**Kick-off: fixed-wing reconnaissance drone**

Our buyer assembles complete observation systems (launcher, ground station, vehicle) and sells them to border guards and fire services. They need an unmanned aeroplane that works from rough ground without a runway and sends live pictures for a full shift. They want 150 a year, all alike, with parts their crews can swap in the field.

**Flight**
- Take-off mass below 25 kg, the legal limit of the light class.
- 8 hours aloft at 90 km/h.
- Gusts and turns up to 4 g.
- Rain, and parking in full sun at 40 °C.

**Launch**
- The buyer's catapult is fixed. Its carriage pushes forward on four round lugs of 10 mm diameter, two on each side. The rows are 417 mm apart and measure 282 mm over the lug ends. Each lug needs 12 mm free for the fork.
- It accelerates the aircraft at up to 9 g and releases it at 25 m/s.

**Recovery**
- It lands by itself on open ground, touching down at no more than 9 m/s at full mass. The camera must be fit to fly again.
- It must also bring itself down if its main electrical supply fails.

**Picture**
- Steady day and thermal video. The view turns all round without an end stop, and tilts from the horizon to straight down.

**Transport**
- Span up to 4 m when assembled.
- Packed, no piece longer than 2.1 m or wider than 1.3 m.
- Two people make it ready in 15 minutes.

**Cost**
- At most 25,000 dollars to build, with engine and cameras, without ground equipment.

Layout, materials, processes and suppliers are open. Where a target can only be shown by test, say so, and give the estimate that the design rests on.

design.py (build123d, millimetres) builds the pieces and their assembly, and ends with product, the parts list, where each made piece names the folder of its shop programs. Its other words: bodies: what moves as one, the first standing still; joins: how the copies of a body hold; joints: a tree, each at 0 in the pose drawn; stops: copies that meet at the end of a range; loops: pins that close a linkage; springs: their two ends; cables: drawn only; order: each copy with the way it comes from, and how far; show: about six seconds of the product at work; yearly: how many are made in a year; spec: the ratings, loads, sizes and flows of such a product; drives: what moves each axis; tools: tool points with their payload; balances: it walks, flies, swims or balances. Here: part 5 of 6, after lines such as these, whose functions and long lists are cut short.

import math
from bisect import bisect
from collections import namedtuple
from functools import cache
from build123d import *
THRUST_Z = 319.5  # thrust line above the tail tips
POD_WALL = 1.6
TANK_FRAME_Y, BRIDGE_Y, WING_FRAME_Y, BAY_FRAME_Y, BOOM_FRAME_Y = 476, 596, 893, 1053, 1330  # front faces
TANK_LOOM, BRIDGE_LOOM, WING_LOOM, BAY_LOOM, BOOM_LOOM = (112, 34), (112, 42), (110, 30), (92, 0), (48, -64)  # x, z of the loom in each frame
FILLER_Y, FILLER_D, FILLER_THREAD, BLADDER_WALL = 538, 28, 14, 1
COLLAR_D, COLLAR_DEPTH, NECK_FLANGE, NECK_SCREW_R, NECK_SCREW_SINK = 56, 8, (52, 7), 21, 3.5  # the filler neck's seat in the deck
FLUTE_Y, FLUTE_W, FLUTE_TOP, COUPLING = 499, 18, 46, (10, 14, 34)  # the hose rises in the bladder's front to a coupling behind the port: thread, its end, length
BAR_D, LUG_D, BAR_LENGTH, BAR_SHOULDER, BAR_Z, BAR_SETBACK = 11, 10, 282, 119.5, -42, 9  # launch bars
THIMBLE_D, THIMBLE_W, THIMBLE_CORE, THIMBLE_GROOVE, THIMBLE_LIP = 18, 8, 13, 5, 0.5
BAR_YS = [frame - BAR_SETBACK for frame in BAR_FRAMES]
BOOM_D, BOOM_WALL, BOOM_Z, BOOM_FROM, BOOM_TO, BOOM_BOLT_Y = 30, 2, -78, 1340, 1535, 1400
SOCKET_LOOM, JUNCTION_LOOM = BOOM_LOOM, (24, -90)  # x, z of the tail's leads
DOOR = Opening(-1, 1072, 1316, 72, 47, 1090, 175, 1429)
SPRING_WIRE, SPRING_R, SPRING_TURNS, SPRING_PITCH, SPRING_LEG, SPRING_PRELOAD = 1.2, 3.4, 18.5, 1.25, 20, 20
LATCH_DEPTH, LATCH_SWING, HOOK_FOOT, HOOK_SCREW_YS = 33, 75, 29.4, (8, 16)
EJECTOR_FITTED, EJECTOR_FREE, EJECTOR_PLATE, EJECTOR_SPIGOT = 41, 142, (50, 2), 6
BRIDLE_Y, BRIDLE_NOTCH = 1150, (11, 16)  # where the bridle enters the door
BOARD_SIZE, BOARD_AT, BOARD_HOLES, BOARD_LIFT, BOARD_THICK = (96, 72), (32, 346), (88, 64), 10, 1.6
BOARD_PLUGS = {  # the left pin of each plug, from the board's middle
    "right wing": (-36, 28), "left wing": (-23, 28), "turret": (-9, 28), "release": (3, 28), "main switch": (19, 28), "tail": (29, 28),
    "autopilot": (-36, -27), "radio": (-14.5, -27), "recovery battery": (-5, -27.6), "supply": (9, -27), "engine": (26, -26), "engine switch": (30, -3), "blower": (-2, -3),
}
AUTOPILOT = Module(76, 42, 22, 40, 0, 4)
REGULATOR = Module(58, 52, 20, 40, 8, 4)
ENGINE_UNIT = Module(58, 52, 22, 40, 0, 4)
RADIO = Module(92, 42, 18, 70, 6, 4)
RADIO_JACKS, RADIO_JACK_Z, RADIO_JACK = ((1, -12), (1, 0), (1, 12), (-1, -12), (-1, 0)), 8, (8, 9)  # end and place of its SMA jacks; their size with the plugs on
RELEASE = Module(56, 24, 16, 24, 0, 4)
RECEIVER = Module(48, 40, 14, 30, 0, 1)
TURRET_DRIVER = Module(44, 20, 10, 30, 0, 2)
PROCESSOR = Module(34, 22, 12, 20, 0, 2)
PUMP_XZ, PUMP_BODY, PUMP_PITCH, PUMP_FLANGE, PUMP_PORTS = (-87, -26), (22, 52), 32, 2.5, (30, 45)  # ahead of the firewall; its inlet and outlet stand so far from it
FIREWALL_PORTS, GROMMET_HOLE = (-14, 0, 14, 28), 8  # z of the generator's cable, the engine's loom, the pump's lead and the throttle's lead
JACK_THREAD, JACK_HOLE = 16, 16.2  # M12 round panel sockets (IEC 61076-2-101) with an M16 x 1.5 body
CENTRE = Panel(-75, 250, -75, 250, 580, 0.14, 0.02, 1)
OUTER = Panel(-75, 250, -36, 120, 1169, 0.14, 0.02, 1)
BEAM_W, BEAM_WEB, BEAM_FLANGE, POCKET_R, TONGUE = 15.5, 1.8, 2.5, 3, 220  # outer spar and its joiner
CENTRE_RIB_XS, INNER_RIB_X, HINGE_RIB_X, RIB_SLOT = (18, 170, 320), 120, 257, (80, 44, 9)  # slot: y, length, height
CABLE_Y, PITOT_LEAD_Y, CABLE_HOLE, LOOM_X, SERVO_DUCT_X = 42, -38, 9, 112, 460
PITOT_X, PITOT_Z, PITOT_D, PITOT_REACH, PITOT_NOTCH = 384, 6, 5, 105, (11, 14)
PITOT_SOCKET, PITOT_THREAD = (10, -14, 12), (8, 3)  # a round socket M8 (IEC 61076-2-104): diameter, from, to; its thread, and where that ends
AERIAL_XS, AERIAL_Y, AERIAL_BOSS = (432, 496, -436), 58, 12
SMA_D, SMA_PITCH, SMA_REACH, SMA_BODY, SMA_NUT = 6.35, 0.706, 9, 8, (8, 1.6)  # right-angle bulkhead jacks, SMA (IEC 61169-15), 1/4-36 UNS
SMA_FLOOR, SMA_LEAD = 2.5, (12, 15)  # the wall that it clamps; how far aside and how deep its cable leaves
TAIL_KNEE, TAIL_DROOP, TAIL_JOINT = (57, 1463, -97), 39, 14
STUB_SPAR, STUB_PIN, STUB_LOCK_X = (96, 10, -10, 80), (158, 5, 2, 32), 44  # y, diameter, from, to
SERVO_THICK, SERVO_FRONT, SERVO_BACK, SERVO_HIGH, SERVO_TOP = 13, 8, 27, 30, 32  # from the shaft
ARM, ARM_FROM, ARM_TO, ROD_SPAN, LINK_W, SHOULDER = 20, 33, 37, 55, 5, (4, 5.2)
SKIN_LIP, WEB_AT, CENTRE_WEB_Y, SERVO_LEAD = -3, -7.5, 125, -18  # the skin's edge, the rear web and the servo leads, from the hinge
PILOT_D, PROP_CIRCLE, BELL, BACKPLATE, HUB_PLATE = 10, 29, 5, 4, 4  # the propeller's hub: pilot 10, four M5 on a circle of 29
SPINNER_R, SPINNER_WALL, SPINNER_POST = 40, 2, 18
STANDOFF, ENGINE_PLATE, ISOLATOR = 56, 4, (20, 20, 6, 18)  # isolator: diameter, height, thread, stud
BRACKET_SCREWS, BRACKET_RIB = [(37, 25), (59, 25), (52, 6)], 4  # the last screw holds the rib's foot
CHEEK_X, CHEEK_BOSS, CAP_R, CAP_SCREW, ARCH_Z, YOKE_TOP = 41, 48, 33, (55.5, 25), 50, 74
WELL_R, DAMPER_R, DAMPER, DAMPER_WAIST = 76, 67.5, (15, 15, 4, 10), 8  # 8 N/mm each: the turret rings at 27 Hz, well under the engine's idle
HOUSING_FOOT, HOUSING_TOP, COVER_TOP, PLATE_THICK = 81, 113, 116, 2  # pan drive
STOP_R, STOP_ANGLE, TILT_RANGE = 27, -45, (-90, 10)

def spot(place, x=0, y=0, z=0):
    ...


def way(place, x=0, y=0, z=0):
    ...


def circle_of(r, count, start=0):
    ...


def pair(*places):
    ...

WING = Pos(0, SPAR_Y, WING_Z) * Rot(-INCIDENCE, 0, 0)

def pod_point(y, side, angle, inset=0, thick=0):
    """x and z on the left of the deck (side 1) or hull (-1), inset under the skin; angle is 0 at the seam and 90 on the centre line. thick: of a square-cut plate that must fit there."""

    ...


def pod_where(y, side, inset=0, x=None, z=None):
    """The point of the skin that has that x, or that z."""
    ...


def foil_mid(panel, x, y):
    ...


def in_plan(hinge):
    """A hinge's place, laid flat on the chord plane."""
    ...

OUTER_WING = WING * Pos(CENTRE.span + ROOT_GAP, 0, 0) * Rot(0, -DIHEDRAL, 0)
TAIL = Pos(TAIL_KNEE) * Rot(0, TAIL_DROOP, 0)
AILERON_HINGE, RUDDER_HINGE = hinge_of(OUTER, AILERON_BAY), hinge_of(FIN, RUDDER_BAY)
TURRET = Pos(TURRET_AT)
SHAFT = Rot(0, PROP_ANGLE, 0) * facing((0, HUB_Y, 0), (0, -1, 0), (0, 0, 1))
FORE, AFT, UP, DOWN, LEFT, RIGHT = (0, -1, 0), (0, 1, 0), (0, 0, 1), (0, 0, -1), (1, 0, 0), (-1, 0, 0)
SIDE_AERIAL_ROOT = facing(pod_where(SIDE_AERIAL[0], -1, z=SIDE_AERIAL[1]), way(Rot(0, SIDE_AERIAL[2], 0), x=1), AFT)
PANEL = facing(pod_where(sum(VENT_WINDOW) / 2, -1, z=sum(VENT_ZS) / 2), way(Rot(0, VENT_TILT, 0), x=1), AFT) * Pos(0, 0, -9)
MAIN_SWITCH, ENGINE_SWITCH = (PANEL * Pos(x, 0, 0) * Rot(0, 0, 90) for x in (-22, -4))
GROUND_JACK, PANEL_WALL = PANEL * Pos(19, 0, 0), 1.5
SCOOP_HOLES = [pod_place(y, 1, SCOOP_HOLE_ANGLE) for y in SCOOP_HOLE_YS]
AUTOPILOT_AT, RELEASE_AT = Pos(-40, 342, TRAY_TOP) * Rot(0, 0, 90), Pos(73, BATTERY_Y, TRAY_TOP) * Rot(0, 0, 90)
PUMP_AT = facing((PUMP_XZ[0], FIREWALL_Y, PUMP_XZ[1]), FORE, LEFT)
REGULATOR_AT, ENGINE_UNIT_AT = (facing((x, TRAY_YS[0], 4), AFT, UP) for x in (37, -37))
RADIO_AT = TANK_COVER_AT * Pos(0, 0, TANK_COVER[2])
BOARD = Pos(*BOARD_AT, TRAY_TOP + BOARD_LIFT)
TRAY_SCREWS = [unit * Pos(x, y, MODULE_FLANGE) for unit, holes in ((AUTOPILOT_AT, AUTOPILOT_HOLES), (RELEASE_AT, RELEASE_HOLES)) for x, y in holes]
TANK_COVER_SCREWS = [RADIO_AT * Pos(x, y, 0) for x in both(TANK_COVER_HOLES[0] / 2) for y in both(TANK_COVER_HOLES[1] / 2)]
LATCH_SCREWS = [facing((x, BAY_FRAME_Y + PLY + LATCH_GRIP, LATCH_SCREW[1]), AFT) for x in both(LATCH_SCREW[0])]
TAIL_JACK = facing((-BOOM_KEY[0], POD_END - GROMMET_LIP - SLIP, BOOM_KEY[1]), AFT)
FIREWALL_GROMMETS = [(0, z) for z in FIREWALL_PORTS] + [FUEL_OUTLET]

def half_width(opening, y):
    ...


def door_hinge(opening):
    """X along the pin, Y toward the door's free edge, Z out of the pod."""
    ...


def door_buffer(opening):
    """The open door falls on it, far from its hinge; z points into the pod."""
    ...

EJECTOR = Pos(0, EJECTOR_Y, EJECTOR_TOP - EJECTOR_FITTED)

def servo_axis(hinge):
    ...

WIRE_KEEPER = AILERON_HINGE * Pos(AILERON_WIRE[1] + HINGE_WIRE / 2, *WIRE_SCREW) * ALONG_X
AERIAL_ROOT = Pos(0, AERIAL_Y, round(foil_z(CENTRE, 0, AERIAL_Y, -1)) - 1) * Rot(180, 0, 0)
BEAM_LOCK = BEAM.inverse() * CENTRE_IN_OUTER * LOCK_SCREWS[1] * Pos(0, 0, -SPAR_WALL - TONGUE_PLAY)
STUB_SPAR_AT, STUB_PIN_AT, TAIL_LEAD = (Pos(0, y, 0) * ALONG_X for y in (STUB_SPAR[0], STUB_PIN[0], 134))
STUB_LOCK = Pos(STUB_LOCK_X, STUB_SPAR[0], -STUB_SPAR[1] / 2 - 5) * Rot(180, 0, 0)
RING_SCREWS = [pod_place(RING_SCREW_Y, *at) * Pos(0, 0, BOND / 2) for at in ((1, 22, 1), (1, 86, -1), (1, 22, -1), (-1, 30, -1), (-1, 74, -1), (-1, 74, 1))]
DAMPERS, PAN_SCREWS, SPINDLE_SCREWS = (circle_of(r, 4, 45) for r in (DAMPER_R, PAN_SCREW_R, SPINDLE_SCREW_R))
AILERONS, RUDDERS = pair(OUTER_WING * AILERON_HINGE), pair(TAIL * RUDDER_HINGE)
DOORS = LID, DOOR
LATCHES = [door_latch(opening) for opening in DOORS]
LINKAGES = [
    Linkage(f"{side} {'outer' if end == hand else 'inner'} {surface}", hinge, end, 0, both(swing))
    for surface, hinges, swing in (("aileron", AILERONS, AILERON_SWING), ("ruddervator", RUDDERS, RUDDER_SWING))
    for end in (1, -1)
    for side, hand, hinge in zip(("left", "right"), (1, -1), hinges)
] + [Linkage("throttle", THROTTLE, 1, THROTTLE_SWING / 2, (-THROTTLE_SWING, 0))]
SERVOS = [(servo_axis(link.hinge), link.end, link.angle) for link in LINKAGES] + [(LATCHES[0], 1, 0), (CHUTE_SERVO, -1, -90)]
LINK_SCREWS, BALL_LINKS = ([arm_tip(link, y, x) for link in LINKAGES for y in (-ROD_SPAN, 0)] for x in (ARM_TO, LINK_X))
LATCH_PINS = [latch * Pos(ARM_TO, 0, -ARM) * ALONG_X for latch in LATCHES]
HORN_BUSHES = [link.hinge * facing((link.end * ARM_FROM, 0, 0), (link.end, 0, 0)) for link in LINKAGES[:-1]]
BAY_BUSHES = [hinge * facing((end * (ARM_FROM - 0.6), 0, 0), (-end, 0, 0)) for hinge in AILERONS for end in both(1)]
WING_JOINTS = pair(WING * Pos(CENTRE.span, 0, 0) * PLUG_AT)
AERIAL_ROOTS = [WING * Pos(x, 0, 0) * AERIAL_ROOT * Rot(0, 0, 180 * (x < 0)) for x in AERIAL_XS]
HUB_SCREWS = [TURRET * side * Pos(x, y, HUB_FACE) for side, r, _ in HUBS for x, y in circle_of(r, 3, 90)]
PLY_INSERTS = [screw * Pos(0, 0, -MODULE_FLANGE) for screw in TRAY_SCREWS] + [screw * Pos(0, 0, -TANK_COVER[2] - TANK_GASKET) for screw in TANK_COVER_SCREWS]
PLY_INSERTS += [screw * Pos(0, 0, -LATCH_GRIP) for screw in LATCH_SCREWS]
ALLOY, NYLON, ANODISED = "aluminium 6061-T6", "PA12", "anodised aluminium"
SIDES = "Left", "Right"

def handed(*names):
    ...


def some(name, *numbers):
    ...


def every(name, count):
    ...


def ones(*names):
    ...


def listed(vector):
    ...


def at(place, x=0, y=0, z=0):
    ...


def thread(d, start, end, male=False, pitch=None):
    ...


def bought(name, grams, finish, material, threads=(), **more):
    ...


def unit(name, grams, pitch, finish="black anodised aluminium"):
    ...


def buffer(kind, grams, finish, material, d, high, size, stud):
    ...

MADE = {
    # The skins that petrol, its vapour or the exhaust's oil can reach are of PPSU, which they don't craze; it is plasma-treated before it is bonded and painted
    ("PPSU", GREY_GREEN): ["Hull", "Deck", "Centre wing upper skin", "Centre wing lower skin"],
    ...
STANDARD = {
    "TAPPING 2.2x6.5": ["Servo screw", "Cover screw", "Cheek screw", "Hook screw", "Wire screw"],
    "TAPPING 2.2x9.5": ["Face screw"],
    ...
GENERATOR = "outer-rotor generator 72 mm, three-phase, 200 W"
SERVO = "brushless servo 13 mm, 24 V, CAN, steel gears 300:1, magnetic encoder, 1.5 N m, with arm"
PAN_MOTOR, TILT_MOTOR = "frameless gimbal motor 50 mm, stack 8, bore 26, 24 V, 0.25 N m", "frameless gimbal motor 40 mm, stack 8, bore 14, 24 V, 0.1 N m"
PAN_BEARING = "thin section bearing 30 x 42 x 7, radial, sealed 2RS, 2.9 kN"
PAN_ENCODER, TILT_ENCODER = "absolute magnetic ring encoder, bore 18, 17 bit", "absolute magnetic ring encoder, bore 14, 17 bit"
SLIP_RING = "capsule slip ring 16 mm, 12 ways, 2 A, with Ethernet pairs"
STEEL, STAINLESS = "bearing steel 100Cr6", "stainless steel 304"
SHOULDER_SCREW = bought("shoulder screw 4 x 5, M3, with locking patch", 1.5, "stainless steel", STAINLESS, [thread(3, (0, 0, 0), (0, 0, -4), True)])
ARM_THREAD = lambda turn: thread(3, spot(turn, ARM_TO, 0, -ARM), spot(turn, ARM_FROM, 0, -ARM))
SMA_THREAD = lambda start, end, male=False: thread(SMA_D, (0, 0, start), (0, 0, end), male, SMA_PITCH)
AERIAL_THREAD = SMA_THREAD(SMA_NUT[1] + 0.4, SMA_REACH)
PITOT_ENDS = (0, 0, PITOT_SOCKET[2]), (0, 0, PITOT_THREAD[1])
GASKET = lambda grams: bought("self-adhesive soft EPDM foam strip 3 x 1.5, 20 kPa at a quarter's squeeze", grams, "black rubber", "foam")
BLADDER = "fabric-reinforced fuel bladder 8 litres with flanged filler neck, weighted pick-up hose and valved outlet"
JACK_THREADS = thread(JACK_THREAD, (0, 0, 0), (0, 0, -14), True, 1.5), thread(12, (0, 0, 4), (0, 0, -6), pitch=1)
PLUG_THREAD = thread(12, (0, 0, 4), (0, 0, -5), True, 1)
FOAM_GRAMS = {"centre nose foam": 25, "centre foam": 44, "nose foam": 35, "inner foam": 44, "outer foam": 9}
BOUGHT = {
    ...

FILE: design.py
    "Generator rotor": bought(GENERATOR, 125, "black anodised aluminium", ALLOY),
    "Propeller": bought("carbon propeller 16 x 12, two blades, right-hand", 80, "#1d2023 plastic", "carbon fibre"),
    "Engine isolator": buffer("oil-proof chloroprene buffer mount, 70 Shore A", 18, "black rubber", "rubber CR", *ISOLATOR),
    "Turret damper": buffer("waisted silicone mount, 40 Shore A, 8 N/mm", 6, "black rubber", "silicone", *DAMPER),
    "Air temperature probe": bought("air temperature probe 6 mm, Pt1000", 5, "black plastic", "PA6-GF30"),
    "Servo": bought(SERVO, 36, "black anodised aluminium", ALLOY),
    "Servo arm": bought(SERVO, 4, "aluminium", ALLOY, [ARM_THREAD(Rot())]),
    "Link screw": SHOULDER_SCREW,
    "Latch pin": SHOULDER_SCREW,
    "Ball link": bought("ball link M3, bore 4", 1.5, "black plastic", "PA6-GF30", [thread(3, (16, 0, 0), (6, 0, 0))]),
    "Autopilot": bought("autopilot 5 V with two inertial units, barometer, two CAN buses and Ethernet", 95, "black anodised aluminium", ALLOY),
    "Release controller": bought("parachute release controller 24 V with its own inertial unit, barometer, engine enable output and protected back-up cell", 55, "red anodised aluminium", ALLOY),
    "Generator regulator": unit("generator rectifier and regulator 25 V 8 A, with 2 A charger, thermistor input and ground power input", 130, REGULATOR.pitch),
    "Engine controller": unit("engine control unit with ignition 24 V 1 A, CAN", 140, ENGINE_UNIT.pitch),
    "Radio": unit("data and video radio 12 V 12 W, with three Ethernet ports and five SMA jacks", 130, RADIO.pitch),
    "Satellite receiver": unit("satellite receiver with aerial 5 V, CAN", 40, RECEIVER.pitch, "white plastic") | {"material": "ABS"},
    "Turret motor driver": unit("two-axis brushless gimbal driver 24 V 3 A", 18, TURRET_DRIVER.pitch),
    "Video processor": unit("video processor and tracker with inertial sensor and Ethernet, 24 V 4 W", 22, PROCESSOR.pitch),
    "Day camera": unit("zoom block camera 20x, 1080p", 130, 44),
    "Thermal camera": unit("thermal camera core 640 x 512 with lens", 35, 12),
    "Day window": bought("coated glass window 32 x 2", 4, "#16222e glass", "glass"),
    "Thermal window": bought("germanium window 18 x 2", 3, "#2b2a33 glass", "glass"),
    "Forward camera": bought("sealed fixed Ethernet camera 12 V 2 W with housing", 35, "black plastic", "ASA"),
    "Fuel pump": bought("petrol pump 24 V 0.5 A, 3 bar, with filter, regulator, barbed ports and hose clamps", 90, "aluminium", ALLOY),
    "Airbag blower": bought("ducted brushless blower 34 mm, 24 V 4 A, with driver", 55, "black anodised aluminium", ALLOY),
    "Battery": bought("lithium-ion battery 6S 21.6 V 5 Ah with protection and thermistor", 480, "blue plastic", "PVC"),
    "Battery strap": bought("hook-and-loop strap 20 mm, self-adhesive back", 8, "black fabric", "fabric"),
    "Recovery battery": bought("lithium-polymer battery 6S 22.2 V 0.45 Ah, 25 C, with protection, thermistor and its own 0.2 A charger", 95, "blue plastic", "PVC"),
    "Recovery battery strap": bought("hook-and-loop strap 12 mm, self-adhesive back", 3, "black fabric", "fabric"),
    **{name: bought("sealed rocker switch IP67 for a 19.2 x 12.9 opening, 28 V 10 A, two poles, which are wired in parallel", 7, "black plastic", "PA6") for name in ("Main switch", "Engine switch")},
    "Bay filter": bought("open-cell filter foam 22 x 24 x 10, 20 pores to the inch", 0.2, "black rubber", "foam"),
    "Fuel bladder": bought(BLADDER, 385, "#b9a13a rubber", "rubber NBR"),
    "Filler neck": bought(BLADDER, 38, "aluminium", ALLOY, [thread(22, (0, 0, -1), (0, 0, -FILLER_THREAD), pitch=1.5), *(thread(3, (x, y, -COLLAR_DEPTH), (x, y, 0.7 - COLLAR_DEPTH - NECK_FLANGE[1])) for x, y in circle_of(NECK_SCREW_R, 4, 45))]),
    "Bladder outlet": bought(BLADDER, 5, "aluminium", ALLOY, [thread(COUPLING[0], (0, 0, 3), (0, 0, COUPLING[1]), True, 1)]),
    "Fuel coupling": bought("self-sealing fuel coupling M10 x 1 with FKM seal and locking detent, crimped on a 3 mm hose", 7, "aluminium", ALLOY, [thread(COUPLING[0], (0, 0, 4), (0, 0, COUPLING[1]), pitch=1)]),
    "Fuel": bought("two-stroke petrol, 7.8 litres", 5830, "clear", "petrol"),
    "Filler cap": bought("filler cap M22 x 1.5 with seal and roll-over vent valve", 14, "aluminium", ALLOY, [thread(22, (0, 0, -1), (0, 0, -FILLER_THREAD), True, 1.5)]),
    "Parachute": bought("parachute 3.3 m with pilot chute, deployment bag and bridle", 950, "orange fabric", "fabric"),
    "Airbag": bought("landing airbag 60 litres, vented, folded", 300, "grey fabric", "fabric"),
    "Airbag neck lashing": bought("aramid lacing tape 3 mm, wound twice and knotted", 0.3, "yellow fabric", "fabric"),
    "Grommet": bought("rubber grommet for an 8 mm hole in 3 mm sheet", 0.4, "black rubber", "rubber NBR"),
    "Socket grommet": bought("soft EPDM grommet 12 mm, for a 15 mm hole in 3 mm sheet", 0.7, "black rubber", "rubber EPDM"),
    "Hinge bush": bought("plain polymer bush 2.5 x 4 x 5", 0.1, "grey plastic", "PA6-GF30"),
    "Catch washer": bought("large washer ISO 7093 M5, 15 x 1", 1.2, "stainless steel", STAINLESS),
    "Ground power socket": bought("sealed round panel socket M12, L-coded, 4 poles, 16 A", 14, "nickel", "brass C360", JACK_THREADS),
    "Socket cap": bought("sealing cap M12 x 1", 2, "black plastic", "PA6-GF30", [PLUG_THREAD]),
    "Turret socket": bought("sealed round panel socket M12, Y-coded, Ethernet and 24 V 6 A", 14, "nickel", "brass C360", JACK_THREADS),
    "Turret plug": bought("round cable plug M12, Y-coded, Ethernet and 24 V 6 A", 14, "black plastic", "PBT-GF30", [PLUG_THREAD]),
    "Socket nut": bought("thin lock nut M16 x 1.5, 19 across flats", 3, "nickel", "brass C360", [thread(JACK_THREAD, (0, 0, 0), (0, 0, 3), pitch=1.5)]),
    "Board spacer": bought("hexagon spacer M3 x 10, tapped through", 1.6, "brass", "brass C360", [thread(3, (0, 0, BOARD_LIFT), (0, 0, 0))]),
    "Wing washer": bought("large washer ISO 7093 M6, 18 x 1.6", 2.8, "stainless steel", STAINLESS),
    **{name: bought("glass fabric tape 16 mm, laid wet in epoxy", 5, "white fabric", "fabric") for name in handed("front seam tape", "rear seam tape")},
    **{name: bought("glass fabric tape 20 mm, laid wet in epoxy", grams, "white fabric", "fabric") for where, grams in (("centre nose tape", 7), ("nose tape", 13)) for name in handed(where)},
    # The closed wing stands on end in its bonding jig, with the leads potted in their holes; each cell is filled from above by a tube, until foam comes out of its vent
    # The foam is drawn without what runs into the pockets of spar, blocks and root rib, and clear of the leads that it holds
    **{name: bought("two-part rigid polyurethane pour foam, 35 g a litre", grams, "#e8dca8 plastic", "foam") for where, grams in FOAM_GRAMS.items() for name in handed(where)},
    "Hatch gasket": GASKET(2),
    "Lid gasket": GASKET(2),
    "Door gasket": GASKET(1),
    "Side aerial": bought("rod aerial 2.4 GHz, 90 mm, with bonding foot", 6, "#d9b25f plastic", "ASA"),
    "Stub aerial": bought("stub aerial 2.3 GHz, 100 mm, SMA plug with seal", 14, "#1b1f3a plastic", "ASA", [AERIAL_THREAD]),
    "Whip aerial": bought("whip aerial 900 MHz, 140 mm, SMA plug with seal", 12, "black plastic", "ASA", [AERIAL_THREAD]),
    "Aerial jack": bought("SMA right-angle bulkhead jack, 50 ohm, sealed, crimp for 2 mm coaxial cable", 6, "gold", "brass C360", [SMA_THREAD(-SMA_FLOOR, SMA_REACH, True)]),
    "Aerial nut": bought("SMA panel nut 1/4-36, 8 across flats", 0.4, "gold", "brass C360", [SMA_THREAD(0, SMA_NUT[1])]),
    "Pitot socket": bought("sealed round socket M8, 4 poles, with moulded lead", 5, "black plastic", "PBT-GF30", [thread(PITOT_THREAD[0], *PITOT_ENDS, pitch=1)]),
    "Pitot probe": bought("pitot-static probe 5 mm with air data sensor, CAN, and M8 plug", 14, "blackened steel", STAINLESS, [thread(PITOT_THREAD[0], *PITOT_ENDS, True, 1)]),
    **{f"{where} {half}": bought(f"blind-mate round {half} 12 mm, 4 poles, 5 A", 5, "black plastic", "PBT-GF30") for where in ("Wing", "Tail") for half in ("socket", "plug")},
    "Pan motor stator": bought(PAN_MOTOR, 85, "copper", "electrical steel M270-35A"),
    "Pan motor rotor": bought(PAN_MOTOR, 32.5, "steel", "steel C45"),
    "Tilt motor stator": bought(TILT_MOTOR, 61, "copper", "electrical steel M270-35A"),
    "Tilt motor rotor": bought(TILT_MOTOR, 22, "steel", "steel C45"),
    "Lower pan bearing outer ring": bought(PAN_BEARING, 15, "steel", STEEL),
    "Lower pan bearing inner ring": bought(PAN_BEARING, 10, "steel", STEEL),
    "Bearing lock nut": bought("slotted lock nut M20 x 1, with locking patch", 13, "zinc steel", "steel C45", [thread(20, (0, 0, 0), (0, 0, 5), pitch=1)]),
    "Pan encoder ring": bought(PAN_ENCODER, 6, "steel", "stainless steel 430"),
    "Pan encoder reader": bought(PAN_ENCODER, 3, "green plastic", "FR4"),
    "Tilt encoder ring": bought(TILT_ENCODER, 4, "steel", "stainless steel 430"),
    "Tilt encoder reader": bought(TILT_ENCODER, 2, "green plastic", "FR4"),
    "Slip ring stator": bought(SLIP_RING, 9, "black plastic", "PC"),
    "Slip ring rotor": bought(SLIP_RING, 3, "black plastic", "PC"),
    "Tilt stop buffer": bought("polyurethane buffer pin 5 x 11", 0.3, "black rubber", "TPU"),
}
CUT_THREADS = {
    "Outer spar": [thread(5, spot(BEAM_LOCK), spot(BEAM_LOCK, z=-12))],
    "Stub spar": [thread(3, (0, -STUB_SPAR[1] / 2, STUB_LOCK_X), (0, STUB_SPAR[1] / 2, STUB_LOCK_X))],
    "Hub plate": [thread(4, (0, 0, HUB_PLATE + SPINNER_POST), (0, 0, HUB_PLATE + SPINNER_POST - 10))],
    "Pan housing": [thread(3, (x, y, HOUSING_TOP), (x, y, HOUSING_TOP - 7)) for x, y in PAN_SCREWS],
    "Pan spindle": [thread(3, (x, y, YOKE_TOP), (x, y, YOKE_TOP + 4)) for x, y in SPINDLE_SCREWS] + [thread(20, (0, 0, 122), (0, 0, COVER_TOP), True, 1)],
}
PIECES = {name: {"folder": name.lower().replace(" ", "_").replace("-", "_"), "material": material, "finish": finish} for (material, finish), names in MADE.items() for name in names}
PIECES |= {name: PIECES[name] | {"threads": threads} for name, threads in CUT_THREADS.items()}
PIECES |= {name: {"bought": size} for size, names in STANDARD.items() for name in names} | BOUGHT

# ---------------------------------------------------------------- What moves, and what holds

SURFACES = [copy for name in ("Aileron half A", "Aileron half B", "Ruddervator half A", "Ruddervator half B") for copy in every(name, 2)]
DOOR_NAMES, DOOR_COPIES, SURROUNDS = ("airbag", "parachute"), ones("Airbag lid", "Parachute door"), ones("Airbag bay", "Parachute surround")
LATCH_SERVOS = range(len(LINKAGES) + 1, len(SERVOS) + 1)
BODIES = {
    "airframe": ["Hull-1"],
    "propeller": ones("Crankshaft", "Generator rotor", "Spinner backplate", "Propeller", "Hub plate", "Spinner", "Spinner screw with thread lock") + every("Hub bolt with thread lock", 4),
    "turret yoke": ones("Pan spindle", "Lower pan bearing inner ring", "Upper pan bearing inner ring", "Bearing lock nut", "Pan motor rotor", "Pan encoder ring", "Slip ring rotor", "Turret yoke", "Motor axle", "Idler axle", "Tilt stop buffer", "Tilt motor rotor", "Tilt encoder ring")
    + every("Yoke screw", 4) + every("Cheek cap", 2) + every("Cheek screw", 4) + every("Axle screw", 6) + every("Tilt bearing inner ring", 2),
    "camera ball": ones("Turret ball", "Motor hub", "Idler hub", "Tilt motor stator", "Tilt encoder reader", "Counterweight", "Counterweight screw", "Turret face", "Camera bench", "Day window", "Thermal window", "Day camera", "Thermal camera", "Video processor")
    + every("Hub screw", 6) + every("Tilt bearing outer ring", 2) + every("Face screw", 4) + every("Camera screw", 6),
}
JOINTS = [
    {"name": "propeller", "type": "hinge", "on": "airframe", "moves": "propeller", "at": at(SHAFT), "axis": listed(FORE)},
    {"name": "turret pan", "type": "hinge", "on": "airframe", "moves": "turret yoke", "at": at(TURRET), "axis": listed(UP)},
    {"name": "turret tilt", "type": "hinge", "on": "turret yoke", "moves": "camera ball", "at": at(TURRET), "axis": listed(LEFT), "range": list(TILT_RANGE)},
]
SERVO_RATING = {"rated": 0.8, "peak": 1.5, "speed": 350, "brake": False}
DRIVES = [
    {"joint": "propeller", "by": ones("Engine", "Crankshaft"), "rated": 3, "peak": 3.6, "speed": 8000 * 6, "brake": False},
    {"joint": "turret pan", "by": ones("Pan motor stator", "Pan motor rotor"), "rated": 0.25, "peak": 0.7, "speed": 120, "brake": False},
    {"joint": "turret tilt", "by": ones("Tilt motor rotor", "Tilt motor stator"), "rated": 0.1, "peak": 0.28, "speed": 120, "brake": False},
]
LOOPS, STOPS, SPRINGS = [], [], []
for k, (link, moved) in enumerate(zip(LINKAGES, SURFACES + ["Throttle butterfly-1"]), 1):
    axis, arm, push_rod = listed(way(link.hinge, x=1)), f"{link.name} servo arm", f"{link.name} rod"
    BODIES[arm] = [f"Servo arm-{k}", f"Link screw-{2 * k - 1}"]
    BODIES[push_rod] = [f"Push rod-{k}", *some("Ball link", 2 * k - 1, 2 * k)]
    BODIES[link.name] = [moved, f"Link screw-{2 * k}"] + [f"Horn insert-{k}", f"Hinge bush-{k}"] * (moved in SURFACES)
    JOINTS += [
        {"name": link.name, "type": "hinge", "on": "airframe", "moves": arm, "at": at(servo_axis(link.hinge), link.end * ARM_FROM), "axis": axis, "range": list(link.range)},
        {"name": push_rod, "type": "hinge", "on": arm, "moves": push_rod, "at": at(BALL_LINKS[2 * k - 2]), "axis": axis},
        {"name": f"{link.name} hinge", "type": "hinge", "on": "airframe", "moves": link.name, "at": at(link.hinge, link.end * ARM_FROM), "axis": axis},
    ]
    LOOPS.append({"between": [push_rod, link.name], "at": at(BALL_LINKS[2 * k - 1]), "axis": axis})
    DRIVES.append({"joint": link.name, "by": [f"Servo-{k}", f"Servo arm-{k}"], **SERVO_RATING})
# A door is pressed shut by hand while its latch closes; spring and airstream open it
for n, (k, name, opening, latch) in enumerate(zip(LATCH_SERVOS, DOOR_NAMES, DOORS, LATCHES), 1):
    hinge, leg = door_hinge(opening), SPRING_TURNS * SPRING_PITCH / 2
    BODIES[f"{name} latch"], BODIES[f"{name} door"] = [f"Servo arm-{k}", f"Latch pin-{n}"], [DOOR_COPIES[n - 1], f"Latch hook-{n}", *some("Hook screw", 2 * n - 1, 2 * n)]
    JOINTS += [
        {"name": f"{name} latch", "type": "hinge", "on": "airframe", "moves": f"{name} latch", "at": at(latch, ARM_FROM), "axis": listed(way(latch, x=-1)), "range": [0, LATCH_SWING]},
        {"name": f"{name} door", "type": "hinge", "on": "airframe", "moves": f"{name} door", "at": at(hinge), "axis": listed(way(hinge, x=1)), "range": [0, opening.swing], "after": {f"{name} latch": LATCH_SWING}, "holds_by": [f"Latch pin-{n}", f"Latch hook-{n}"]},
    ]
    STOPS.append({"joint": f"{name} door", "at": opening.swing, "between": [DOOR_COPIES[n - 1], f"Door buffer-{n}"]})
    SPRINGS.append({"copy": f"Door spring-{n}", "from": ["airframe", at(hinge, leg, -SPRING_R, -SPRING_LEG)], "to": [f"{name} door", at(hinge, -leg, SPRING_R, -SPRING_LEG)]})
    DRIVES.append({"joint": f"{name} latch", "by": [f"Servo-{k}", f"Servo arm-{k}"], **SERVO_RATING})
# Once its door is open, the ejector throws the pack out of its well
BODIES["parachute pack"] = ones("Parachute", "Ejector plate")
EJECTOR_STROKE = EJECTOR_FREE - EJECTOR_FITTED
JOINTS.append({"name": "parachute pack", "type": "slide", "on": "airframe", "moves": "parachute pack", "at": at(EJECTOR), "axis": listed(DOWN), "range": [0, EJECTOR_STROKE], "comes_out": True, "after": {"parachute latch": LATCH_SWING, "parachute door": DOOR.swing}, "holds_by": ones("Parachute door", "Parachute")})
SPRINGS.append({"copy": "Ejector spring-1", "from": ["airframe", at(EJECTOR, z=EJECTOR_FITTED)], "to": ["parachute pack", at(EJECTOR)]})


def joined(how, copies, *others):
    """Each of the copies to each of the others."""
    return [[copy, other, how] for copy in copies for other in others]


def paired(how, copies, others):
    return [[copy, other, how] for copy, other in zip(copies, others, strict=True)]


FRAMES = ones("Firewall", "Tank frame", "Bridge frame", "Wing frame", "Bay frame", "Boom frame")
BILGE_RIBS, RAILS = ones("Front bilge rib", "Rear bilge rib"), ones(*handed("saddle rail"))
CHUTE_WALLS = ["Parachute rear wall-1"] + every("Parachute side wall", 2)
TAPES = ones(*handed("front seam tape", "rear seam tape"))
FRONT_LUGS, REAR_LUGS = ones(*handed("front lug block")), ones(*handed("rear lug block"))
CENTRE_SKINS = ones("Centre wing upper skin", "Centre wing lower skin")
CENTRE_RIBS = every("Centre rib", 2 * len(CENTRE_RIB_XS)) + every("Nose dam", 2) + every("Rear dam", 2) + every("Front bolt block", 2) + every("Rear bolt block", 2)
CENTRE_TAPES, CENTRE_FOAMS = ones(*handed("centre nose tape")), ones(*handed("centre nose foam", "centre foam"))
OUTER_FRAMES = [some("Inner rib", k) + some("Hinge rib", k) + some("Tip rib", k) for k in (1, 2)]
OUTER_FOAMS = [ones(*(f"{side} {where} foam" for where in ("nose", "inner", "outer"))) for side in SIDES]
# An insert's "press" is that of a knurled insert, set with heat; the "glue" of a gasket, strap, buffer or foam is its own
# The airframe's "glue" is a tough two-part polyurethane; round the tank bay it is a fuel-proof epoxy, which also pots the holes. In 40 K of sun the spars hold the skins to 4 MPa; on their foam these wrinkle at 19 MPa
JOINS = [
    *joined("glue", FRAMES + TAPES + ["Boom socket-1"], "Hull-1", "Deck-1"),
    *joined("glue", ones("Deck", "Turret well", "Parachute surround", "Vent panel", "Forward camera"), "Hull-1"),
    *joined("glue", ones("Hatch surround", "Airbag bay", "Filler collar", "Air scoop", "Water trap", "Ejector seat"), "Deck-1"),
    *joined("glue", CHUTE_WALLS, "Parachute surround-1", "Deck-1"),
    *joined("glue", BILGE_RIBS + RAILS + ["Surge frame-1"], "Hull-1"),
    *joined("glue", RAILS + ["Surge frame-1"], "Centre wing lower skin-1"),
    *joined("glue", RAILS, "Surge frame-1", *BILGE_RIBS),
    ["Ejector spring-1", "Ejector seat-1", "glue"],
    ["Bay filter-1", "Water trap-1", "press"],  # fingers pull it out through the hatch
    ["Socket bracket-1", "Turret well-1", "glue"],
    *paired("glue", every("Door buffer", 2), ones("Deck", "Hull")),
    *paired("glue", every("Bridle thimble", 4), some("Launch bar", 1, 1, 2, 2)),
    *paired("glue", every("Plywood insert", len(PLY_INSERTS)), ["Avionics tray-1"] * len(TRAY_SCREWS) + ["Tank frame-1"] * len(TANK_COVER_SCREWS) + ["Bay frame-1"] * len(LATCH_SCREWS)),
    *joined("press", every("Isolator nut", 4) + every("Catch nut", 2) + every("Pump nut", 2), "Firewall-1"),
    *joined("glue", ones("Bridge frame", "Wing frame"), "Airbag bay-1"),
    *joined("glue", ones("Firewall", "Tank frame"), "Avionics tray-1"),
    *joined("glue", every("Battery stop", 2), "Avionics tray-1"),
    *joined("glue", FRONT_LUGS, "Hull-1", "Tank frame-1", "Launch bar-1"),
    *joined("glue", REAR_LUGS, "Hull-1", "Surge frame-1", "Wing frame-1", "Launch bar-2"),
    *paired("glue", ones("Hatch gasket", "Lid gasket", "Door gasket"), ["Hatch surround-1", *SURROUNDS]),
    *joined("glue", every("Side aerial", 2), "Hull-1"),
    *paired("glue", every("Door pin", 2), SURROUNDS),
    *joined("press", every("Hatch insert", 4), "Hatch surround-1"),
    *joined("snap", every("Grommet", len(FIREWALL_GROMMETS)), "Firewall-1"),
    *joined("snap", ones("Main switch", "Engine switch"), "Vent panel-1"),
    ["Boom insert-1", "Boom socket-1", "press"],
    ["Airbag neck lashing-1", "Airbag-1", "tie"],
    ["Fuel bladder-1", "Hull-1", "rests"],  # between two frames, under the wing
    *paired("tie", ones("Battery strap", "Recovery battery strap"), ones("Battery", "Recovery battery")),
    *joined("glue", ones("Battery strap", "Recovery battery strap"), "Avionics tray-1"),
    ["Parachute-1", "Ejector plate-1", "rests"],
    # wing
    [*CENTRE_SKINS, "glue"],
    *joined("glue", CENTRE_RIBS + every("End rib", 2) + every("Aerial block", 3) + CENTRE_TAPES + CENTRE_FOAMS + ones("Centre rear web", *handed("inner edge guard")), *CENTRE_SKINS),
    *joined("glue", CENTRE_RIBS + every("End rib", 2) + CENTRE_SKINS[:1], "Centre spar-1"),
    *paired("press", every("Wing insert", 4), every("Front bolt block", 2) + every("Rear bolt block", 2)),
    *paired("glue", every("Wing dowel", 2), every("Rear bolt block", 2)),
    *paired("glue", every("Pitot socket", 2), ones(*handed("inner edge guard"))),
    *paired("snap", every("Socket grommet", 3), every("End rib", 2) + ["Boom socket-1"]),
    *paired("glue", every("Wing socket", 2) + ["Tail socket-1"], every("Socket grommet", 3)),
    *paired("glue", every("Wing plug", 2), ones(*handed("root rib"))),
    *paired("glue", every("Incidence pin", 2), ones(*handed("root rib"))),
    *paired("glue", every("Hinge bracket", 4), [f"{web} rear web-{k}" for k in (1, 2) for web in ("Inner", "Outer")]),
    *paired("glue", every("Hinge bush", 12), SURFACES + [f"{side} servo bay-1" for side in SIDES for _ in range(2)]),
    *paired("press", every("Horn insert", 8), SURFACES),
    # tail
    *joined("glue", ones("Boom tube", "Boom pin", "Tail plug") + every("Stub spar", 2) + every("Tail pin", 2), "Tail junction-1"),
    *paired("glue", every("Ruddervator hinge wire", 2), ones(*handed("tail panel"))),
    # nose
    ["Generator stator-1", "Engine-1", "glue"],
    ["Cowl ring-1", "Firewall-1", "glue"],
    ["Air temperature probe-1", "Cowl-1", "glue"],
    *joined("press", every("Cowl insert", 6), "Cowl ring-1"),
    # turret: bearings, motors and encoders are bonded with retaining compound
    *joined("glue", ones("Lower pan bearing outer ring", "Pan motor stator"), "Pan housing-1"),
    *joined("glue", ones("Lower pan bearing inner ring", "Upper pan bearing inner ring", "Pan motor rotor", "Pan encoder ring"), "Pan spindle-1"),
    *paired("glue", ones("Upper pan bearing outer ring", "Tilt motor stator", "Tilt motor rotor", "Tilt encoder ring"), ones("Pan cover", "Motor hub", "Motor axle", "Idler axle")),
    *paired("glue", every("Tilt bearing outer ring", 2) + every("Tilt bearing inner ring", 2), ones("Motor hub", "Idler hub", "Motor axle", "Idler axle")),
    ["Tilt stop buffer-1", "Turret yoke-1", "glue"],
    *paired("glue", ones("Slip ring rotor", "Slip ring stator", "Pan encoder reader", "Tilt encoder reader"), ones("Pan spindle", "Slip ring bridge", "Slip ring bridge", "Idler hub")),
    *joined("glue", ones("Day window", "Thermal window", "Camera bench"), "Turret face-1"),
]
for k, side in enumerate(SIDES, 1):
    skins = ones(f"{side} wing upper skin", f"{side} wing lower skin")
    inside = OUTER_FRAMES[k - 1] + OUTER_FOAMS[k - 1] + some("Outer spar", k) + some("Inner rear web", k) + some("Outer rear web", k)
    JOINS += [[*skins, "glue"], *joined("glue", inside + ones(*(f"{side} {name}" for name in ("root rib", "servo bay", "wing tip", "nose tape", "outer edge guard"))), *skins)]
    JOINS += joined("glue", [f"{side} root rib-1"], f"Outer spar-{k}")

# ---------------------------------------------------------------- Order of assembly


def put(copies, start=None, travel=None, **more):
    copies = [copies] if isinstance(copies, str) else list(copies)
    return {"put": copies, **({"from": listed(Vector(start).normalized()), "travel": travel} if start else {}), **more}


def each(copies, places, travel=20):
    """Screws and inserts, each along its own axis."""
    return [put(copy, way(place, z=1), travel) for copy, place in zip(copies, places, strict=True)]


def one_by_one(copies, start, travel):
    return [put(copy, start, travel) for copy in copies]


def group(name, steps, start, travel, **more):
    return [{"group": name, "steps": steps}, put(f"@{name}", start, travel, **more)]


def fit_servo(k):
    outward = way(SERVOS[k - 1][0], z=-1)
    return [put([f"Servo-{k}", f"Servo arm-{k}"], outward, 45), put(some("Servo screw", 2 * k - 1, 2 * k), outward, 40)]


def fit_rod(k):
    eyes, outward = some("Ball link", 2 * k - 1, 2 * k), way(LINK_SCREWS[2 * k - 1], z=1)
    steps = [put(f"Push rod-{k}"), *(put(eye, way(place, x=-1), 12) for eye, place in zip(eyes, BALL_LINKS[2 * k - 2 : 2 * k]))]
    return [*group(f"{LINKAGES[k - 1].name} rod", steps, outward, 8), put(some("Link screw", 2 * k - 1, 2 * k), outward, 12)]

def fit_controls(first, cover, screws, wire):
    """Two servos, their cover, both halves of the surface, the hinge wire and two rods."""
    halves, hinge = (first, first + 2), LINKAGES[first - 1].hinge
    steps = [step for k in halves for step in fit_servo(k)] + [put(cover, way(hinge, z=-1), 30), put(some("Cover screw", *screws), way(hinge, z=-1), 15)]
    for k in halves:
        steps += group(LINKAGES[k - 1].name, [put(SURFACES[k - 1]), put(f"Horn insert-{k}", way(LINK_SCREWS[2 * k - 1], z=1), 8), put(f"Hinge bush-{k}", way(HORN_BUSHES[k - 1], z=-1), 8)], way(hinge, y=1), 60)
    return steps + [put(wire, way(hinge, x=1 if first % 2 else -1), 920), *(step for k in halves for step in fit_rod(k))]


def fit_door(n):
    """The hook is hung on its pin, and the door is screwed to it."""
    outward = [0, 0, 50 * DOORS[n - 1].side]
    steps = [put(f"Latch hook-{n}", path=[[0, 10, 0], outward]), *one_by_one([f"Door spring-{n}", DOOR_COPIES[n - 1]], outward, 40)]
    return [*steps, put(f"Door pin-{n}", LEFT, 64), put(some("Hook screw", 2 * n - 1, 2 * n), outward, 10)]


def fit_latch(n):
    servo, screws = fit_servo(LATCH_SERVOS[n - 1])
    steps = [put(servo["put"]), put(f"Latch pin-{n}", way(LATCH_PINS[n - 1], z=1), 12)]
    return [*group(f"{DOOR_NAMES[n - 1]} latch", steps, servo["from"], 60), screws]


def outer_wing(k):
    side, frame = SIDES[k - 1], pair(OUTER_WING)[k - 1]
    up, outboard = way(frame, z=1), way(WING_JOINTS[k - 1], z=1)
    root = [put(f"{side} root rib-1"), put([f"Incidence pin-{k}", f"Wing plug-{k}"], -outboard, 30)]
    steps = [put(f"{side} wing lower skin-1"), put(f"Outer spar-{k}", up, 40), *group(f"{side} root", root, -outboard, 250)]
    bushes = [put(f"Hinge bush-{n}", way(BAY_BUSHES[n - 9], z=-1), 8) for n in (2 * k + 7, 2 * k + 8)]
    steps += group(f"{side} servo bay", [put(f"{side} servo bay-1"), *bushes], up, 40)
    steps += one_by_one([f"{side} wing tip-1", *OUTER_FRAMES[k - 1], f"Inner rear web-{k}", f"Outer rear web-{k}"], up, 40)
    steps += [put(f"{side} nose tape-1", way(frame, y=1, z=1), 20), put(f"{side} wing upper skin-1", up, 40), put(OUTER_FOAMS[k - 1], in_place="poured")]
    steps += [put(some("Hinge bracket", 2 * k - 1, 2 * k), way(AILERONS[k - 1], y=1), 30), put(f"{side} outer edge guard-1", way(frame, y=-1), 40)]
    steps += fit_controls(k, f"{side} wing servo cover-1", (2 * k - 1, 2 * k), f"Aileron hinge wire-{k}")
    steps += each([f"Wire screw-{k}"], pair(OUTER_WING * WIRE_KEEPER)[k - 1 : k], 10)
    return [*group(f"{side} outer wing", steps, outboard, TONGUE + 10), put(f"Wing lock screw-{k}", way(WING, z=-1), 20)]


def tail_panel(k):
    """The stub spar is screwed into its panel before it is bonded into the junction, so that its cross hole lines up."""
    side, outboard = SIDES[k - 1], way(pair(TAIL * STUB_SPAR_AT)[k - 1], z=1)
    steps = [put(f"{side} tail panel-1"), *fit_controls(k + 4, f"{side} tail servo cover-1", (2 * k + 3, 2 * k + 4), f"Ruddervator hinge wire-{k}")]
    steps += [put(f"Stub spar-{k}", -outboard, 75), *each([f"Tail lock screw-{k}"], pair(TAIL * STUB_LOCK)[k - 1 : k])]
    return [put(f"Tail pin-{k}", outboard, 30), *group(f"{side} tail panel", steps, outboard, 40)]


WING_UP = way(WING, z=1)
FIREWALL_STEPS = [
    put("Firewall-1"),
    put(every("Isolator nut", 4) + every("Catch nut", 2) + every("Pump nut", 2), AFT, 10),
    put(every("Grommet", len(FIREWALL_GROMMETS)), FORE, 25),
    put(ones("Generator regulator", "Engine controller"), AFT, 25),
    put(some("Unit screw", 1, 2, 3, 4), FORE, 15),
]
TANK_COVER_STEPS = [put("Tank cover-1"), put("Radio-1", FORE, 20), put(every("Radio screw", 2), AFT, 15)]
TANK_FRAME_STEPS = [
    put("Tank frame-1"),
    put(some("Plywood insert", 7, 8, 9, 10) + FRONT_LUGS, FORE, 20),
    put("Tank cover gasket-1", FORE, 10),
    *group("tank cover", TANK_COVER_STEPS, FORE, 20),
    put(some("Unit screw", 9, 10, 11, 12), FORE, 15),
]
NOSE_BAY = [
    put("Avionics tray-1"),
    put(every("Battery stop", 2) + every("Plywood insert", len(TRAY_SCREWS)), UP, 20),
    put(ones("Autopilot", "Release controller", "Battery", "Recovery battery") + every("Board spacer", 4), UP, 60),
    put(every("Spacer screw", 4), DOWN, 15),
    put(ones("Battery strap", "Recovery battery strap"), in_place="threaded"),
    put("Power board-1", UP, 30),
    put(every("Board screw", 4) + every("Tray screw", len(TRAY_SCREWS)), UP, 30),
    *group("firewall", FIREWALL_STEPS, FORE, 40),
    *group("tank frame", TANK_FRAME_STEPS, AFT, 40),
]
WELL = [
    put("Turret well-1"),
    put(every("Turret damper", 4), DOWN, 15),
    put([*every("Damper nut", 4), "Satellite receiver-1"], UP, 15),
    put(some("Unit screw", 5, 6), DOWN, 15),
    *group("socket bracket", [put("Socket bracket-1"), put("Turret socket-1", LEFT, 20), put("Socket nut-2", RIGHT, 20)], UP, 20),
]
PARACHUTE_WELL = [put("Parachute surround-1"), *one_by_one(CHUTE_WALLS, UP, 140)]
BAY_FRAME_STEPS = [put("Bay frame-1"), put(some("Plywood insert", 11, 12), AFT, 10), *group("latch housing", [put("Latch housing-1"), *fit_latch(2)], AFT, 20), put(some("Unit screw", 13, 14), AFT, 50)]
SIDE_PANEL = [put("Vent panel-1"), put(ones("Main switch", "Engine switch", "Ground power socket"), way(PANEL, z=1), 25), put("Socket nut-1", way(PANEL, z=-1), 20), put("Socket cap-1", way(PANEL, z=1), 15)]
CENTRE_WING = [
    put(CENTRE_SKINS[1]),
    *one_by_one(ones("Centre spar", "Centre rear web"), WING_UP, 45),
    put(CENTRE_RIBS + every("End rib", 2) + every("Aerial block", 3), WING_UP, 50),
    *(put(f"{name}-{k}", way(joint, z=-1), 20) for name in ("Socket grommet", "Wing socket") for k, joint in enumerate(WING_JOINTS, 1)),
    put(every("Aerial jack", 3), WING_UP, 40),
    put(every("Aerial nut", 3), -WING_UP, 15),
    put(CENTRE_TAPES, way(WING, y=1, z=1), 20),
    put(CENTRE_SKINS[0], UP, 50),
    put(every("Wing insert", 4) + every("Wing dowel", 2), UP, 20),
    put(ones(*handed("inner edge guard")), way(WING, y=-1), 40),
    put(every("Pitot socket", 2), way(WING, y=-1), 40),
    put(CENTRE_FOAMS, in_place="poured"),
]
DECK = [
    put("Deck-1"),
    *group("hatch surround", [put("Hatch surround-1"), put(every("Hatch insert", 4), UP, 15)], DOWN, 90),
    *group("airbag bay", [put("Airbag bay-1"), *fit_latch(1), put("Airbag blower-1", UP, 50), put(every("Blower screw", 2), UP, 40)], DOWN, 100),
    put(ones("Filler collar", "Ejector seat"), DOWN, 70),
    *one_by_one(ones("Ejector spring", "Ejector plate"), DOWN, 40),
    *group("water trap", [put("Water trap-1"), put("Bay filter-1", AFT, 15)], DOWN, 70),
    put("Air scoop-1", way(SCOOP_HOLES[1], z=1), 20),
]
POWER_PLANT = [
    put(ones("Engine", "Crankshaft", "Throttle butterfly", "Silencer", "Spark plug cap", "Air filter")),
    put(ones("Generator stator", "Generator rotor"), FORE, 60),
    put(every("Engine stand-off", 4), AFT, 20),
    put("Engine plate-1", AFT, 20),
    put(every("Engine bolt with thread lock", 4), AFT, 75),
    *group("throttle servo", [put("Throttle servo bracket-1"), *fit_servo(len(LINKAGES))], UP, 40),
    put(every("Bracket screw", len(BRACKET_SCREWS)), AFT, 12),
    *fit_rod(len(LINKAGES)),
]
PAN_DRIVE = [
    put("Pan housing-1"),
    put(ones("Lower pan bearing outer ring", "Lower pan bearing inner ring"), DOWN, 12),
    put("Pan spindle-1", DOWN, 50),
    put(ones("Pan motor stator", "Pan motor rotor"), UP, 40),
    put("Pan cover-1", UP, 25),
    put(ones("Upper pan bearing outer ring", "Upper pan bearing inner ring"), UP, 20),
    *one_by_one(ones("Bearing lock nut", "Turret plate"), UP, 15),
    put(every("Pan housing screw", 4), UP, 15),
    put(ones("Pan encoder ring", "Pan encoder reader"), UP, 10),
    put(ones("Slip ring bridge", "Turret motor driver"), UP, 20),
    put(every("Bridge screw", 2) + every("Driver screw with thread lock", 2), DOWN, 12),
    put(ones("Slip ring stator", "Slip ring rotor"), UP, 20),
]
CAMERAS = [
    put("Turret face-1"),
    put(ones("Day window", "Thermal window"), AFT, 10),
    put("Camera bench-1", FORE, 20),
    put(ones("Day camera", "Thermal camera", "Video processor"), FORE, 90),
    put(every("Camera screw", 6), RIGHT, 10),
]
BALL = [
    put("Turret ball-1"),
    *one_by_one(ones("Counterweight", "Counterweight screw"), AFT, 100),
    *group("motor hub", [put("Motor hub-1"), put(ones("Tilt bearing outer ring", "Tilt bearing inner ring"), LEFT, 10)], LEFT, 30),
    *group("idler hub", [put("Idler hub-1"), put(some("Tilt bearing outer ring", 2) + some("Tilt bearing inner ring", 2), RIGHT, 10)], RIGHT, 20),
    *each(every("Hub screw", 6), HUB_SCREWS, 12),
]
# The motor and the encoder go in through the open ball, onto the axles' shoulders, and the cameras last
CAMERA_TURRET = [
    *PAN_DRIVE,
    put("Turret yoke-1", DOWN, 10),
    put(every("Yoke screw", 4), DOWN, 10),
    *group("ball", BALL, DOWN, 130),
    put("Motor axle-1", LEFT, 50),
    put(ones("Idler axle", "Tilt stop buffer"), RIGHT, 40),
    put(some("Axle screw", 1, 2, 3), LEFT, 20),
    put(some("Axle screw", 4, 5, 6), RIGHT, 20),
    put(ones("Tilt motor stator", "Tilt motor rotor"), path=[[-20, 0, 0], [0, 90, 0]]),
    put(ones("Tilt encoder reader", "Tilt encoder ring"), path=[[14, 0, 0], [0, 90, 0]]),
    *group("cameras", CAMERAS, AFT, 100),
    put(every("Face screw", 4), AFT, 20),
    *(step for k, side in ((1, LEFT), (2, RIGHT)) for step in (put(f"Cheek cap-{k}", side, 20), put(some("Cheek screw", 2 * k - 1, 2 * k), side, 12))),
]
ORDER = [
    put("Hull-1"),
    put(TAPES, UP, 30),
    *group("nose bay", NOSE_BAY, UP, 180),
    *group("wing frame", [put("Wing frame-1"), put(REAR_LUGS, FORE, 15)], UP, 180),
    *group("turret well", WELL, UP, 140),
    *group("parachute well", PARACHUTE_WELL, UP, 160),
    *group("bay frame", BAY_FRAME_STEPS, UP, 160),
    put("Boom frame-1", UP, 80),
    *group("boom socket", [put("Boom socket-1"), put("Boom insert-1", UP, 20), *one_by_one(["Socket grommet-3", "Tail socket-1"], FORE, 20)], UP, 60),
    put(every("Launch bar", 2), LEFT, BAR_LENGTH + 20),
    *one_by_one(["Surge frame-1", *BILGE_RIBS], UP, 120),
    *group("bladder", [put(ones("Fuel bladder", "Filler neck", "Bladder outlet")), put("Fuel coupling-1", DOWN, 15)], UP, 160),
    *one_by_one([*RAILS, "Bridge frame-1"], UP, 160),
    *group("centre wing", CENTRE_WING, UP, 120),
    *group("deck", DECK, UP, 130),
    put(every("Neck screw", 4), UP, 15),
    put(every("Wing washer", 4), UP, 45),
    put(every("Wing bolt", 4), UP, 45),
    *one_by_one(ones("Hatch gasket", "Lid gasket"), UP, 50),
    put("Airbag-1", path=[[0, 9, 0], [0, 0, 50]]),
    put("Airbag neck lashing-1", in_place="tied"),
    put("Airbag clamp strip-1", UP, 50),
    put(every("Clamp strip screw", 2), UP, 40),
    *fit_door(1),
    put(ones("Door gasket", "Forward camera"), DOWN, 20),
    put("Parachute-1", DOWN, 160),
    *fit_door(2),
    *(put(f"Door buffer-{n}", way(door_buffer(opening), z=-1), 10) for n, opening in enumerate(DOORS, 1)),
    *group("vent panel", SIDE_PANEL, LEFT, 40),
    put(some("Bridle thimble", 1, 3), LEFT, 25),
    put(some("Bridle thimble", 2, 4), RIGHT, 25),
    *each(every("Side aerial", 2) + every("Stub aerial", 2) + ["Whip aerial-1"], pair(SIDE_AERIAL_ROOT) + AERIAL_ROOTS),
    put(every("Pitot probe", 2), way(WING, y=-1), 20),
    *group("cowl ring", [put("Cowl ring-1"), *each(every("Cowl insert", 6), RING_SCREWS, 10)], FORE, 20),
    put(every("Engine isolator", 4), FORE, 25),
    *group("power plant", POWER_PLANT, FORE, 50),
    put(some("Isolator screw with thread lock", 1, 2), path=[[0, -12, 0], [0, 0, 90]]),
    put(some("Isolator screw with thread lock", 3, 4), FORE, 12),
    *(put(f"{name}-{k}", path=[[0, -38, 0], [0, 0, aside]]) for name in ("Catch sleeve", "Catch washer", "Catch bolt with thread lock") for k, aside in ((1, 70), (2, -70))),
    put("Fuel pump-1", path=[[0, -30, 0], [-70, 0, 0]]),
    put(some("Unit screw", 7, 8), path=[[0, -70, 0], [-70, 0, 0]]),
    put("Hatch-1", UP, 15),
    put(every("Hatch screw", 4), UP, 12),
    *group("cowl", [put("Cowl-1"), put("Air temperature probe-1", UP, 15)], FORE, 220),
    *each(every("Cowl screw", 6), RING_SCREWS, 12),
    *one_by_one(ones("Spinner backplate", "Propeller", "Hub plate"), FORE, 30),
    put(every("Hub bolt with thread lock", 4), FORE, 45),
    *one_by_one(ones("Spinner", "Spinner screw with thread lock"), FORE, 50),
    put("Turret plug-1", path=[[30, 0, 0], [0, 0, -120]]),  # while the turret hangs on its lead
    *group("turret", CAMERA_TURRET, DOWN, 100),
    put(every("Turret screw with thread lock", 4), DOWN, 60),
    # The boom tube is bolted into a master socket while the tail is bonded onto it, so that a spare's cross hole can fit any pod
    *group("tail", [put("Tail junction-1"), put("Boom tube-1", FORE, 90), put(ones("Boom pin", "Tail plug"), FORE, 30), *tail_panel(1), *tail_panel(2)], AFT, 130),
    put("Boom bolt-1", DOWN, 50),
    *outer_wing(1),
    *outer_wing(2),
    put("Fuel-1", in_place="poured"),
    put("Filler cap-1", UP, 50),
]

# ---------------------------------------------------------------- Cables and hoses


def cable(d, *corners, finish="black rubber", on=("airframe", "airframe")):
    """Straight runs from corner to corner, with bends of 3.3 diameters. on: the body that carries it, and the one that its last run lies on."""
    corners = [Vector(corner) + (0, 0, THRUST_Z) for corner in corners]
    runs = [(b - a).normalized() for a, b in zip(corners, corners[1:])]
    points = [(corners[0], runs[0])]
    for corner, before, after in zip(corners[1:], runs, runs[1:]):
        reach = max(3.3 * d * math.tan(math.radians(before.get_angle(after)) / 2), 2)
        points += [(corner - before * reach, before), (corner + after * reach, after)]
    points.append((corners[-1], runs[-1]))
    return {"d": d, "finish": finish, "through": [[on[k >= len(points) - 2], [round(v, 2) for v in point], listed(run)] for k, (point, run) in enumerate(points)]}


def in_place(place, *points):
    return [spot(place, *point) for point in points]


def on_side(hand, *points):
    return [(hand * x, y, z) for x, y, z in points]


def from_plug(name, height, aside=0):
    """Up out of one of the power board's plugs."""
    x, y, top = spot(BOARD, *BOARD_PLUGS[name], BOARD_THICK + 9)
    return (x + 1.5 + aside, y, top), (x + 1.5 + aside, y, height)


def socket_of(unit, size, k, *outs):
    """The k-th socket of a boxed unit, and points so far out of it."""
    return in_place(unit, *((size.length / 2 - 7, (k - (size.plugs - 1) / 2) * size.width / (size.plugs + 0.4), size.height + out) for out in (-3, *outs)))


def through_frame(front, hole, dx=0, dz=0, before=16, after=16):
    return [(hole[0] + dx, y, hole[1] + dz) for y in (front - before, front + after)]


def trunk(dx, dz):
    """Along the pod's shoulder as far as the wing; dx and dz are the lead's place in the bundle."""
    return [*through_frame(TANK_FRAME_Y, TANK_LOOM, dx, dz), *through_frame(BRIDGE_Y, BRIDGE_LOOM, dx, dz), (LOOM_X + dx, 645, 50 + dz)]


def past_wing(dx, dz):
    return [*trunk(dx, dz), (LOOM_X + dx, 790, 50 + dz), *through_frame(WING_FRAME_Y, WING_LOOM, dx, dz)]


def into_wing(y, dy=0, dz=0):
    """Down through the upper skin, and out through the ribs' holes."""
    mid = foil_mid(CENTRE, 0, y) + dz
    return in_place(WING, (LOOM_X - 2 + dz, y + dy, 34), (LOOM_X + 2 + dz, y + dy, mid), (CENTRE_RIB_XS[-1] + 20, y + dy, mid))


def radio_jack(k):
    """The end of a plug on the radio, as on its left, and a point straight out of it."""
    return in_place(RADIO_AT, *((RADIO.length / 2 + RADIO_JACK[1] + out, RADIO_JACKS[k][1], RADIO_JACK_Z) for out in (0, 12)))


def to_aerial(hand, x, jack, dx, dz, low):
    z = AERIAL_ROOT.position.Z + SMA_LEAD[1]
    tail = in_place(WING, (x - 40, CABLE_Y + 2.4, 4.5 + low), (x - 28, AERIAL_Y, z), (x - SMA_LEAD[0], AERIAL_Y, z))
    return cable(2, *on_side(hand, *radio_jack(jack), *trunk(dx, dz), *into_wing(CABLE_Y, 2.4, low), *tail), finish="#b98a5a plastic")


def to_servos(frame, hinge, hand, *lead):
    """A lead into a servo bay, and the link from the first servo to the second."""
    plan = frame * in_plan(hinge)
    first = in_place(plan, (-75, SERVO_LEAD, 1.5), (-27, SERVO_LEAD, 1.5), (-27, SERVO_BACK - ROD_SPAN - 1, 1.5))
    link = in_place(plan, *((x, y, 1.5) for x, y in ((-9, SERVO_BACK - ROD_SPAN), (-9, SERVO_LEAD), (9, SERVO_LEAD), (9, SERVO_BACK - ROD_SPAN))))
    return [cable(3, *lead, *on_side(hand, *first)), cable(2.5, *on_side(hand, *link))]


def bridle_leg(hand, lug_y, angle, dy):
    """Flat aramid webbing under rip tape: round a thimble, along the hull, and through the door's notch to the canopy"""
    on_skin = lambda y, angle: (lambda x, z: (x, y, z))(*pod_point(y, -1, angle, -1.2))
    splice = [(BAR_SHOULDER + THIMBLE_W / 2, lug_y + y, BAR_Z + z) for y, z in [(18, 0), *circle_of(THIMBLE_CORE / 2 + 1.2, 8, 22.5)[1:7], (18, -1.2)]]
    waypoints = [(lug_y + 38, 32), (lug_y + 70, angle - 4), *((y, angle) for y in range(lug_y + 120, 1010, 60))]
    waypoints += [(1020 + 16 * k, angle + (36 - angle) * k / 14) for k in range(7)]
    x, y = half_width(DOOR, BRIDLE_Y) - BRIDLE_NOTCH[0] + 1.2, BRIDLE_Y + dy
    notch = [pod_where(y - 8, -1, -1.2, x=x + 14 - dy), pod_where(y, -1, -2.5, x=x), pod_where(y, -1, POD_WALL + 6.5, x=x)]
    return cable(1, *on_side(hand, *splice, *(on_skin(*point) for point in waypoints), *notch), finish="#737d68 fabric")


CABLES = []
for hand, name in ((1, "left wing"), (-1, "right wing")):
    socket_end = in_place(WING, (CENTRE.span - 50, CABLE_Y - 1.2, 4.5), (CENTRE.span - 16, CABLE_Y, 4.5))
    probe_end = in_place(WING, (PITOT_X, PITOT_LEAD_Y + 2, PITOT_Z), (PITOT_X, CENTRE.le_root - PITOT_SOCKET[1], PITOT_Z))
    rib_holes = in_place(OUTER_WING, *((x, CABLE_Y, foil_mid(OUTER, x, CABLE_Y)) for x in (INNER_RIB_X - 20, SERVO_DUCT_X)))
    tail_lead = [*in_place(Pos(1.6 * hand, 0, 0) * TAIL_JACK, (0, 0, 18), (0, 0, 32)), *through_frame(BOOM_TO, JUNCTION_LOOM, 1.6 * hand)]
    tail_lead += on_side(hand, (24, TAIL_KNEE[1] + 134, TAIL_KNEE[2]), *in_place(TAIL, (0, 134, 0), (32, 134, 0)))
    CABLES += [
        cable(4, *from_plug(name, 12), *on_side(hand, *trunk(-3, -1.5), *into_wing(CABLE_Y, -1.2), *socket_end)),
        cable(2, *from_plug(name, 18, 2), *on_side(hand, *trunk(-4, 2), *into_wing(PITOT_LEAD_Y), *probe_end)),
        cable(2, *on_side(hand, *radio_jack(0), *through_frame(TANK_FRAME_Y, TANK_LOOM, -0.5, -6.5), *in_place(SIDE_AERIAL_ROOT, (0, 0, -24), (0, 0, -10))), finish="#b98a5a plastic"),
        *to_servos(OUTER_WING, AILERON_HINGE, hand, *on_side(hand, spot(WING_JOINTS[0], z=18), *rib_holes)),
        *to_servos(TAIL, RUDDER_HINGE, hand, *tail_lead),
        *(bridle_leg(hand, *leg) for leg in zip(BAR_YS, (42, 36), (3, -3))),
    ]
CABLES += [to_aerial(1, AERIAL_XS[0], 1, 1.5, -3, -1.1), to_aerial(1, AERIAL_XS[1], 2, 3.8, -2.6, 1.1), to_aerial(-1, -AERIAL_XS[2], 4, 1.5, -3, 0)]
ECU, CHARGER = (lambda k, *outs, unit=unit, size=size: socket_of(unit, size, k, *outs) for unit, size in ((ENGINE_UNIT_AT, ENGINE_UNIT), (REGULATOR_AT, REGULATOR)))
PILOT_PORT, RADIO_PORT, RELEASE_PORT = (lambda k, *outs, unit=unit, size=size: socket_of(unit, size, k, *outs) for unit, size in ((AUTOPILOT_AT, AUTOPILOT), (RADIO_AT, RADIO), (RELEASE_AT, RELEASE)))
to_firewall = lambda port, y: (0, y, FIREWALL_PORTS[port])
CABLES += [
    # tail
    cable(4, *from_plug("tail", 22), *past_wing(0.6, 3.6), *through_frame(BAY_FRAME_Y, BAY_LOOM, after=14), (88, 1110, -22), (68, 1220, -46),
          *through_frame(BOOM_FRAME_Y, BOOM_LOOM, before=14, after=18), (33, 1400, -72), *in_place(TAIL_JACK, (0, 0, -34), (0, 0, -16))),
    # supply
    cable(5, (34, 387, -19), (34, 366, -19), (44, 350, 20), *CHARGER(2, 30)[::-1], finish="red rubber"),
    cable(3, (-16, 108, -23), (-21.5, 120, -30.5), (-21.5, 180, -30.5), (0, 208, FIREWALL_PORTS[0]), to_firewall(0, 304), (19.3, 304, 10), *CHARGER(0, 13)[::-1], finish="red rubber"),
    cable(4, *from_plug("supply", -5, 1), *CHARGER(1, 24)[::-1], finish="red rubber"),
    cable(3, *in_place(GROUND_JACK, (0, 0, -14), (0, 0, -28)), (84, 380, 2), *CHARGER(3, 30)[::-1], finish="red rubber"),
    cable(2, *from_plug("main switch", -14), *in_place(MAIN_SWITCH, (0, 0, -30), (0, 0, -16))),
    cable(3, *from_plug("engine switch", -6), (80, 400, -6), *in_place(ENGINE_SWITCH, (0, 0, -32), (0, 0, -16)), finish="red rubber"),
    # engine: supply and CAN to its controller, and from there the loom, the pump's lead and the throttle's
    cable(4, *from_plug("engine", 4), (30, 340, 10), (-54.7, 340, 26), *ECU(0, 20)[::-1]),
    cable(4, *ECU(2, 24), to_firewall(1, 322), to_firewall(1, 186)),
    cable(2.5, *ECU(1, 16), (-30, 308, 12), to_firewall(2, 300), to_firewall(2, 236), (-66, 200, 6), *in_place(PUMP_AT, (0, 0, PUMP_BODY[1] + 16), (0, 0, PUMP_BODY[1]))),
